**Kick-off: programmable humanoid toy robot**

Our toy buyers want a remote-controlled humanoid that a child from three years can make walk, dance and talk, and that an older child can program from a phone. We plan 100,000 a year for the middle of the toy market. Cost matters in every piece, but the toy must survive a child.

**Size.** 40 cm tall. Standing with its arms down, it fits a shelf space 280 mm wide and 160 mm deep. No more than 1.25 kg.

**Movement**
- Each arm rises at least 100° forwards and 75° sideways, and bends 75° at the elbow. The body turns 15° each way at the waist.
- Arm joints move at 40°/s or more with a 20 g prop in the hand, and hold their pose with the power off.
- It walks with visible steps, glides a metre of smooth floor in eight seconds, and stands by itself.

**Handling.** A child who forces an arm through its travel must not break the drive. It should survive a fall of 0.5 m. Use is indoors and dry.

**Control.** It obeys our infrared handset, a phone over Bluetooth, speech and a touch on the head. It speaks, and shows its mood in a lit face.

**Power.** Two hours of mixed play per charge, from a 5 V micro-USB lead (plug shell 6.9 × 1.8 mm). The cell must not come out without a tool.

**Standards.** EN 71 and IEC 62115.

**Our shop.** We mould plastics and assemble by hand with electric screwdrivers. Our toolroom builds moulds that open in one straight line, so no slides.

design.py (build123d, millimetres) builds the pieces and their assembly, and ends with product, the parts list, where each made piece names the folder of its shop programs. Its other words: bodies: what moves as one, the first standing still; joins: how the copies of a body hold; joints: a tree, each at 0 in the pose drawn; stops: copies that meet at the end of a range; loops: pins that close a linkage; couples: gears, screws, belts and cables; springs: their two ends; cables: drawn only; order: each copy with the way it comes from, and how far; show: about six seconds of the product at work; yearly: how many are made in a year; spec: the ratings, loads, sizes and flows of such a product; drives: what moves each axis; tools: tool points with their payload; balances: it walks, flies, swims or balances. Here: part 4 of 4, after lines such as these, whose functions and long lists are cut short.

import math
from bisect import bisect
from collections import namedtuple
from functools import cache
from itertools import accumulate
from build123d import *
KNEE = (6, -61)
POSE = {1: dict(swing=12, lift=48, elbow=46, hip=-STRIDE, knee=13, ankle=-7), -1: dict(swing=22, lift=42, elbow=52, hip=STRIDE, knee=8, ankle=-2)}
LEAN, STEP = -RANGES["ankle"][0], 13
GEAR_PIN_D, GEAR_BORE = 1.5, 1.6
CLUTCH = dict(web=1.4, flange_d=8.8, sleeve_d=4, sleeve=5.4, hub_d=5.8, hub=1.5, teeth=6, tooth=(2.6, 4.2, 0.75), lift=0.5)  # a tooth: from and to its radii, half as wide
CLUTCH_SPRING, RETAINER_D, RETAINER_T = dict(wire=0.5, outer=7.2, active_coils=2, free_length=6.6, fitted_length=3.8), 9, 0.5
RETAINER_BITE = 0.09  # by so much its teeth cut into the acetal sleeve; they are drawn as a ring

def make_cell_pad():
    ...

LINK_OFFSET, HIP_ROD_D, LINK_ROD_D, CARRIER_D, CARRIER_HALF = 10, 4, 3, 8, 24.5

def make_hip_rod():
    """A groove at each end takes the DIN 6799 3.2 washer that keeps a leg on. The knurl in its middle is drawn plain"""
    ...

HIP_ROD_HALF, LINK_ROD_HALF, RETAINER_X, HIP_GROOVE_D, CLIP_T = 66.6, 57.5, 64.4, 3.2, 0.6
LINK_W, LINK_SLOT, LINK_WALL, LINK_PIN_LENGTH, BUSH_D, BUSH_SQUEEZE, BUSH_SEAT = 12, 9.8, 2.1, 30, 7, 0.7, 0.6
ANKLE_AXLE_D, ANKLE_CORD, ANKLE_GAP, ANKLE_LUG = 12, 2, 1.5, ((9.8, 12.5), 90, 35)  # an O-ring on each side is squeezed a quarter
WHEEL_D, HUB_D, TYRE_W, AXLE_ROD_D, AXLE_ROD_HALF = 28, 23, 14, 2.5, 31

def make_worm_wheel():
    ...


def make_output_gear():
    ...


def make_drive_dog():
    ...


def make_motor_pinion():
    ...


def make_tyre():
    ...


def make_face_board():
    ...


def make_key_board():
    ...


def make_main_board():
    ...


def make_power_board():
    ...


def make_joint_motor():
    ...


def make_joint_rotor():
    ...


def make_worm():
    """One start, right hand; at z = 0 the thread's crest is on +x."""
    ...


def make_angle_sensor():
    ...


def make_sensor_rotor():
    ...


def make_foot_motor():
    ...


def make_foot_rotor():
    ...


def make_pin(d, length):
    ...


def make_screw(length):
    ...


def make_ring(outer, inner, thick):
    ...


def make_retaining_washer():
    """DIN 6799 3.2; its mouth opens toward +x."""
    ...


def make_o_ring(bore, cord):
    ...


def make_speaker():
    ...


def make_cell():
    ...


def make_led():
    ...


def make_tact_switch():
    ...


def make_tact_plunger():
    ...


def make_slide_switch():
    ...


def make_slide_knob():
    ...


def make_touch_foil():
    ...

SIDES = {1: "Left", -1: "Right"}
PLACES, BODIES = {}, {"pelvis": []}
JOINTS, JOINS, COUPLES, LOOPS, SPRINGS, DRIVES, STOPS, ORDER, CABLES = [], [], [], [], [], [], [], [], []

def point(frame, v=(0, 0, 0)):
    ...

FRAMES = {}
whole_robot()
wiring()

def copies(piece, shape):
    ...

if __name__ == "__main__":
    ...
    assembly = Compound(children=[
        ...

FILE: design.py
        *copies("Drive dog", make_drive_dog()),  # Drive dog
        *copies("Output gear", make_output_gear()),  # Output gear
        *copies("Worm wheel", make_worm_wheel()),  # Worm wheel
        *copies("Motor pinion", make_motor_pinion()),  # Motor pinion
        *copies("Tyre", make_tyre()),  # Tyre
        *copies("Cell pad", make_cell_pad()),  # Cell pad
        *copies("Face board", make_face_board()),  # Face board
        *copies("Key board", make_key_board()),  # Key board
        *copies("Main board", make_main_board()),  # Main board
        *copies("Power board", make_power_board()),  # Power board
        *copies("Joint motor", make_joint_motor()),  # Joint motor
        *copies("Joint rotor", make_joint_rotor()),  # Joint rotor
        *copies("Worm", make_worm()),  # Worm
        *copies("Angle sensor", make_angle_sensor()),  # Angle sensor
        *copies("Sensor rotor", make_sensor_rotor()),  # Sensor rotor
        *copies("Foot motor", make_foot_motor()),  # Foot motor
        *copies("Foot rotor", make_foot_rotor()),  # Foot rotor
        *copies("Gear pin 16", make_pin(GEAR_PIN_D, 16)),  # Gear pin 16
        *copies("Gear pin 18", make_pin(GEAR_PIN_D, 18)),  # Gear pin 18
        *copies("Link pin", make_pin(LINK_ROD_D, LINK_PIN_LENGTH)),  # Link pin
        *copies("Wheel axle", make_pin(AXLE_ROD_D, 2 * AXLE_ROD_HALF)),  # Wheel axle
        *copies("Hip rod", make_hip_rod()),  # Hip rod
        *copies("Link rod", make_pin(LINK_ROD_D, 2 * LINK_ROD_HALF)),  # Link rod
        *copies("Hip retainer", make_retaining_washer()),  # Hip retainer
        *copies("Clutch retainer", make_ring(RETAINER_D, CLUTCH["sleeve_d"] - RETAINER_BITE, RETAINER_T)),  # Clutch retainer
        *copies("Ankle friction ring", make_o_ring(ANKLE_AXLE_D, ANKLE_CORD)),  # Ankle friction ring
        *copies("Thumb friction ring", make_o_ring(4.5, 1.5)),  # Thumb friction ring
        *copies("Washer", make_ring(7, 3.2, 0.5)),  # Washer
        *copies("Screw 9_5", make_screw(9.5)),  # Screw 9_5
        *copies("Screw 6_5", make_screw(6.5)),  # Screw 6_5
        *copies("Screw 5", make_screw(5)),  # Screw 5
        *copies("Speaker", make_speaker()),  # Speaker
        *copies("Cell", make_cell()),  # Cell
        *copies("Ear lamp", make_led()),  # Ear lamp
        *copies("Touch foil", make_touch_foil()),  # Touch foil
        *copies("Tact switch", make_tact_switch()),  # Tact switch
        *copies("Tact plunger", make_tact_plunger()),  # Tact plunger
        *copies("Slide switch", make_slide_switch()),  # Slide switch
        *copies("Slide knob", make_slide_knob()),  # Slide knob
    ])

ARM_JOINTS = ("swing", "lift", "elbow")
WHITE, IVORY, BLACK, GREY, SILVER = "#f2f2f4 plastic", "#ece6d4 plastic", "black plastic", "#5a5b60 plastic", "#aeb0b4 paint"
BLUE, NAVY, GLOW, DOTS, SMOKED = "#1650d2 plastic", "#14307e plastic", "#19b8f5 plastic", "#2f8cff plastic", "#06070c clear"


def made(piece, material, finish):
    return {piece: {"folder": piece.lower().replace(" ", "_"), "material": material, "finish": finish}}


def arms_at(*angles):
    return {f"{name.lower()} {joint}": angle - POSE[side][joint] for (side, name), row in zip(SIDES.items(), angles) for joint, angle in zip(ARM_JOINTS, row)}


def legs_at(stride):
    """The left leg so far forward; the rocker takes the right one as far back, and the links keep both soles flat."""
    angles = lambda side: dict(knee=side * stride + LEAN, ankle=-LEAN)
    return {"left hip": stride - POSE[1]["hip"], **{f"{name.lower()} {joint}": angle - POSE[side][joint] for side, name in SIDES.items() for joint, angle in angles(side).items()}}


def wheels_at(*strokes):
    """In a stroke one foot rolls past the other, which stands."""
    stroke = 4 * -KNEE[1] * math.sin(math.radians(STEP))
    return {f"{name.lower()} wheel": round(math.degrees(count * stroke / (WHEEL_D / 2))) for name, count in zip(SIDES.values(), strokes)}


product = {
    "name": "Programmable humanoid toy robot",
    "yearly": 100000,
    "pieces": {
        **made("Head front", "ABS", WHITE),
        **made("Head rear", "ABS", WHITE),
        **made("Chest", "ABS", WHITE),
        **made("Back", "ABS", WHITE),
        **made("Backpack", "ABS", WHITE),
        **made("Pelvis front", "ABS", WHITE),
        **made("Pelvis rear", "ABS", WHITE),
        **made("Face window", "PC", SMOKED),
        **made("Face mask", "ABS", BLACK),
        **made("Light guide", "PC", DOTS),
        **made("Crown", "ABS", BLUE),
        **made("Collar", "ABS", BLUE),
        **made("Waist band", "ABS", BLUE),
        **made("Chest button", "PC", NAVY),
        **made("Record button", "PC", NAVY),
        **made("Switch cap", "ABS", BLUE),
        **made("Left ear ring", "PC", GLOW),
        **made("Left ear centre", "ABS", WHITE),
        **made("Left shoulder front", "ABS", WHITE),
        **made("Left shoulder rear", "ABS", WHITE),
        **made("Left forearm inner", "ABS", WHITE),
        **made("Left forearm outer", "ABS", WHITE),
        **made("Left thigh inner", "ABS", WHITE),
        **made("Left thigh outer", "ABS", WHITE),
        **made("Left shin inner", "ABS", WHITE),
        **made("Left shin outer", "ABS", WHITE),
        **made("Left shoe inner", "ABS", WHITE),
        **made("Left shoe outer", "ABS", WHITE),
        **made("Left upper arm inner", "ABS", SILVER),
        **made("Left upper arm outer", "ABS", SILVER),
        **made("Left foot inner", "ABS", SILVER),
        **made("Left foot outer", "ABS", SILVER),
        **made("Left hand back", "ABS", BLUE),
        **made("Left palm", "ABS", BLUE),
        **made("Left thigh panel", "ABS", BLUE),
        **made("Left gear plate", "ABS", BLACK),
        **made("Right ear ring", "PC", GLOW),
        **made("Right ear centre", "ABS", WHITE),
        **made("Right shoulder front", "ABS", WHITE),
        **made("Right shoulder rear", "ABS", WHITE),
        **made("Right forearm inner", "ABS", WHITE),
        **made("Right forearm outer", "ABS", WHITE),
        **made("Right thigh inner", "ABS", WHITE),
        **made("Right thigh outer", "ABS", WHITE),
        **made("Right shin inner", "ABS", WHITE),
        **made("Right shin outer", "ABS", WHITE),
        **made("Right shoe inner", "ABS", WHITE),
        **made("Right shoe outer", "ABS", WHITE),
        **made("Right upper arm inner", "ABS", SILVER),
        **made("Right upper arm outer", "ABS", SILVER),
        **made("Right foot inner", "ABS", SILVER),
        **made("Right foot outer", "ABS", SILVER),
        **made("Right hand back", "ABS", BLUE),
        **made("Right palm", "ABS", BLUE),
        **made("Right thigh panel", "ABS", BLUE),
        **made("Right gear plate", "ABS", BLACK),
        **made("Fingers", "ABS", GREY),
        **made("Thumb", "ABS", GREY),
        **made("Hip carrier", "ABS", BLACK),
        **made("Gear case", "ABS", BLACK),
        **made("Gear lid", "ABS", BLACK),
        **made("Leg link", "acetal (POM)", BLACK),
        **made("Wheel hub", "acetal (POM)", BLACK),
        **made("Hip rocker", "acetal (POM)", BLACK),
        **made("Link bush", "TPU", "black rubber"),  # Shore 90 A
        **made("Compound gear", "acetal (POM)", IVORY),
        **made("Axle gear", "acetal (POM)", IVORY),
        **made("Last gear", "PA6-GF30", BLACK),
        **made("Foot last gear", "PA6-GF30", BLACK),
        **made("Clutch wheel", "PA6", IVORY),
        **made("Clutch pinion", "acetal (POM)", IVORY),
        **made("Clutch spring", "spring steel", "steel"),
        **made("Drive dog", "PA6-GF30", BLACK),
        **made("Output gear", "PBT-GF30", IVORY),
        **made("Worm wheel", "acetal (POM)", IVORY),
        **made("Motor pinion", "acetal (POM)", IVORY),
        **made("Tyre", "TPE", "black rubber"),
        **made("Cell pad", "foam", "black rubber"),
        **made("Hip rod", "bolt steel 23MnB4", "zinc steel"),
        **made("Face board", "FR4", "#1c6b3a plastic"),
        **made("Key board", "FR4", "#1c6b3a plastic"),
        **made("Main board", "FR4", "#1c6b3a plastic"),
        **made("Power board", "FR4", "#1c6b3a plastic"),
        "Joint motor": {"bought": "brushed motor FF-N20, 3.7 V 0.2 A, 0.38 mN m at 10500 rpm, stall 0.7 A, knurled shaft, with suppressor", "finish": "zinc steel", "grams": 3.8},
        "Joint rotor": {"bought": "brushed motor FF-N20, 3.7 V 0.2 A, 0.38 mN m at 10500 rpm, stall 0.7 A, knurled shaft, with suppressor", "finish": "steel", "grams": 1.4},
        "Worm": {"bought": "worm, module 0.4, one start, 4.8 x 7", "material": "brass", "finish": "brass"},
        "Angle sensor": {"bought": "rotary position sensor 10 k, 12 mm, 7 mm D bore", "finish": BLACK, "grams": 0.3},
        "Sensor rotor": {"bought": "rotary position sensor 10 k, 12 mm, 7 mm D bore", "finish": IVORY, "grams": 0.1},
        "Foot motor": {"bought": "brushed motor 130, 3.7 V 0.3 A, 0.83 mN m at 6100 rpm, stall 0.8 A, knurled shaft, with suppressor", "finish": "zinc steel", "grams": 12},
        "Foot rotor": {"bought": "brushed motor 130, 3.7 V 0.3 A, 0.83 mN m at 6100 rpm, stall 0.8 A, knurled shaft, with suppressor", "finish": "steel", "grams": 5},
        "Gear pin 16": {"bought": "dowel pin 1.5 x 16, hardened and ground", "material": "steel", "finish": "steel"},
        "Gear pin 18": {"bought": "dowel pin 1.5 x 18, hardened and ground", "material": "steel", "finish": "steel"},
        "Link pin": {"bought": "dowel pin 3 x 30, hardened and ground", "material": "steel", "finish": "steel"},
        "Wheel axle": {"bought": "knurled toy axle 2.5 x 62, nickel plated", "material": "steel", "finish": "steel"},
        "Link rod": {"bought": "knurled toy axle 3 x 115, hardened, nickel plated", "material": "steel", "finish": "steel"},
        "Hip retainer": {"bought": "DIN6799 3.2"},
        "Clutch retainer": {"bought": "push-on shaft retainer 4, for plastic studs", "material": "spring steel", "finish": "zinc steel"},
        "Ankle friction ring": {"bought": "ORING 12x2"},
        "Thumb friction ring": {"bought": "ORING 4.5x1.5"},
        "Washer": {"bought": "ISO7089 M3"},
        "Screw 9_5": {"bought": "TAPPING 2.2x9.5"},
        "Screw 6_5": {"bought": "TAPPING 2.2x6.5"},
        "Screw 5": {"bought": "TAPPING 2.2x5"},
        "Speaker": {"bought": "speaker 36 mm, 8 ohm 1 W", "finish": "blackened steel", "grams": 9},
        "Cell": {"bought": "high-rate lithium-polymer cell 603040, 3.7 V 600 mAh, 15 C, with 6 A protection circuit and thermistor", "finish": "aluminium", "grams": 14},
        "Ear lamp": {"bought": "LED 3", "finish": GLOW},
        "Touch foil": {"bought": "self-adhesive copper foil 18 x 18", "material": "copper", "finish": "copper"},
        "Tact switch": {"bought": "tact switch 6 x 6 x 5, 50 mA", "finish": BLACK, "grams": 0.2},
        "Tact plunger": {"bought": "tact switch 6 x 6 x 5, 50 mA", "finish": BLACK, "grams": 0.05},
        "Slide switch": {"bought": "slide switch SS-12D00, 8.6 x 4.4, 0.3 A", "finish": "zinc steel", "grams": 0.4},
        "Slide knob": {"bought": "slide switch SS-12D00, 8.6 x 4.4, 0.3 A", "finish": BLACK, "grams": 0.05},
    },
    "bodies": BODIES,
    "joins": JOINS,
    "joints": JOINTS,
    "stops": STOPS,
    "loops": LOOPS,
    "couples": COUPLES,
    "springs": SPRINGS,
    "drives": DRIVES,
    # Rails: USB, 5 V 0.5 A, from the socket to the charger, which gives the cell 0.3 A. VBAT, 3.7 V, 3.25 A at most (5.4 C), from the cell through its 6 A protection, a 3.5 A resettable fuse
    # and the power switch's MOSFET (two red and two black cores, and plugs for 4 A: cell to power board, and on to the main board). The cell's white core takes its thermistor to the charger.
    # 3.3 V 0.15 A, from the main board's regulator, for the controller, sensors and lamps. At the peak VBAT sags to 2.9 V, and this rail with it: the lamps dim, and the controller works on, down to 1.7 V.
    # Seven joint motors (0.2 A, limited to 0.27): half an HR8833 each on the main board, plugs J2 to J8, red and black pairs. Their seven angle sensors: the controller's ADC, the same plugs, yellow leads.
    # Two foot motors (0.3 A, limited to 0.47, so 1 W when jammed): half an HR8833 each, J9 and J10, red and black pairs through the waist post, the thigh's peg, the knee and the ankle.
    # The worms and the drag of their motors hold the joints; there is no brake or fan.
    # Speaker: the PAM8302 amplifier, J11, a pair. Face lamps and infrared receiver: J12, white and grey leads; ear lamps (a pair each) and touch foil (green) plug into the face board.
    # Chest button, record button and microphone: J13, white and grey leads. Stop: the chest button puts all bridges to sleep, and the power switch cuts VBAT.
    "cables": CABLES,
    "order": ORDER,
    "balances": True,
    "tools": [{"on": f"Fingers-{k + 1}", "at": point(FRAMES[f"{name.lower()} hand"], (-8 * side, 0, -38)), "payload_kg": 0.02} for k, (side, name) in enumerate(SIDES.items())],
    "show": [
        {"light": True, "seconds": 0.3},
        {"move": legs_at(-STEP), "seconds": 0.6},
        {"move": {**legs_at(STEP), **arms_at((-15, 20, 30), (40, 20, 60)), **wheels_at(1, 0)}, "seconds": 1},
        {"move": {**legs_at(-STEP), **arms_at((40, 20, 60), (-15, 20, 30)), **wheels_at(1, 1)}, "seconds": 1.1},
        {"move": {**legs_at(0), **arms_at((100, 20, 10), (100, 20, 10)), **wheels_at(1.5, 1), "waist": 18}, "seconds": 2.3},
        {"move": {**arms_at((55, 80, 70), (55, 80, 70)), "waist": -18}, "seconds": 1.2},
        {"move": {**arms_at(*([POSE[side][joint] for joint in ARM_JOINTS] for side in SIDES)), "waist": 0}, "seconds": 0.9},
    ],
    "spec": {"grams": 1100, "volts": 3.7, "run_hours": 2},
}
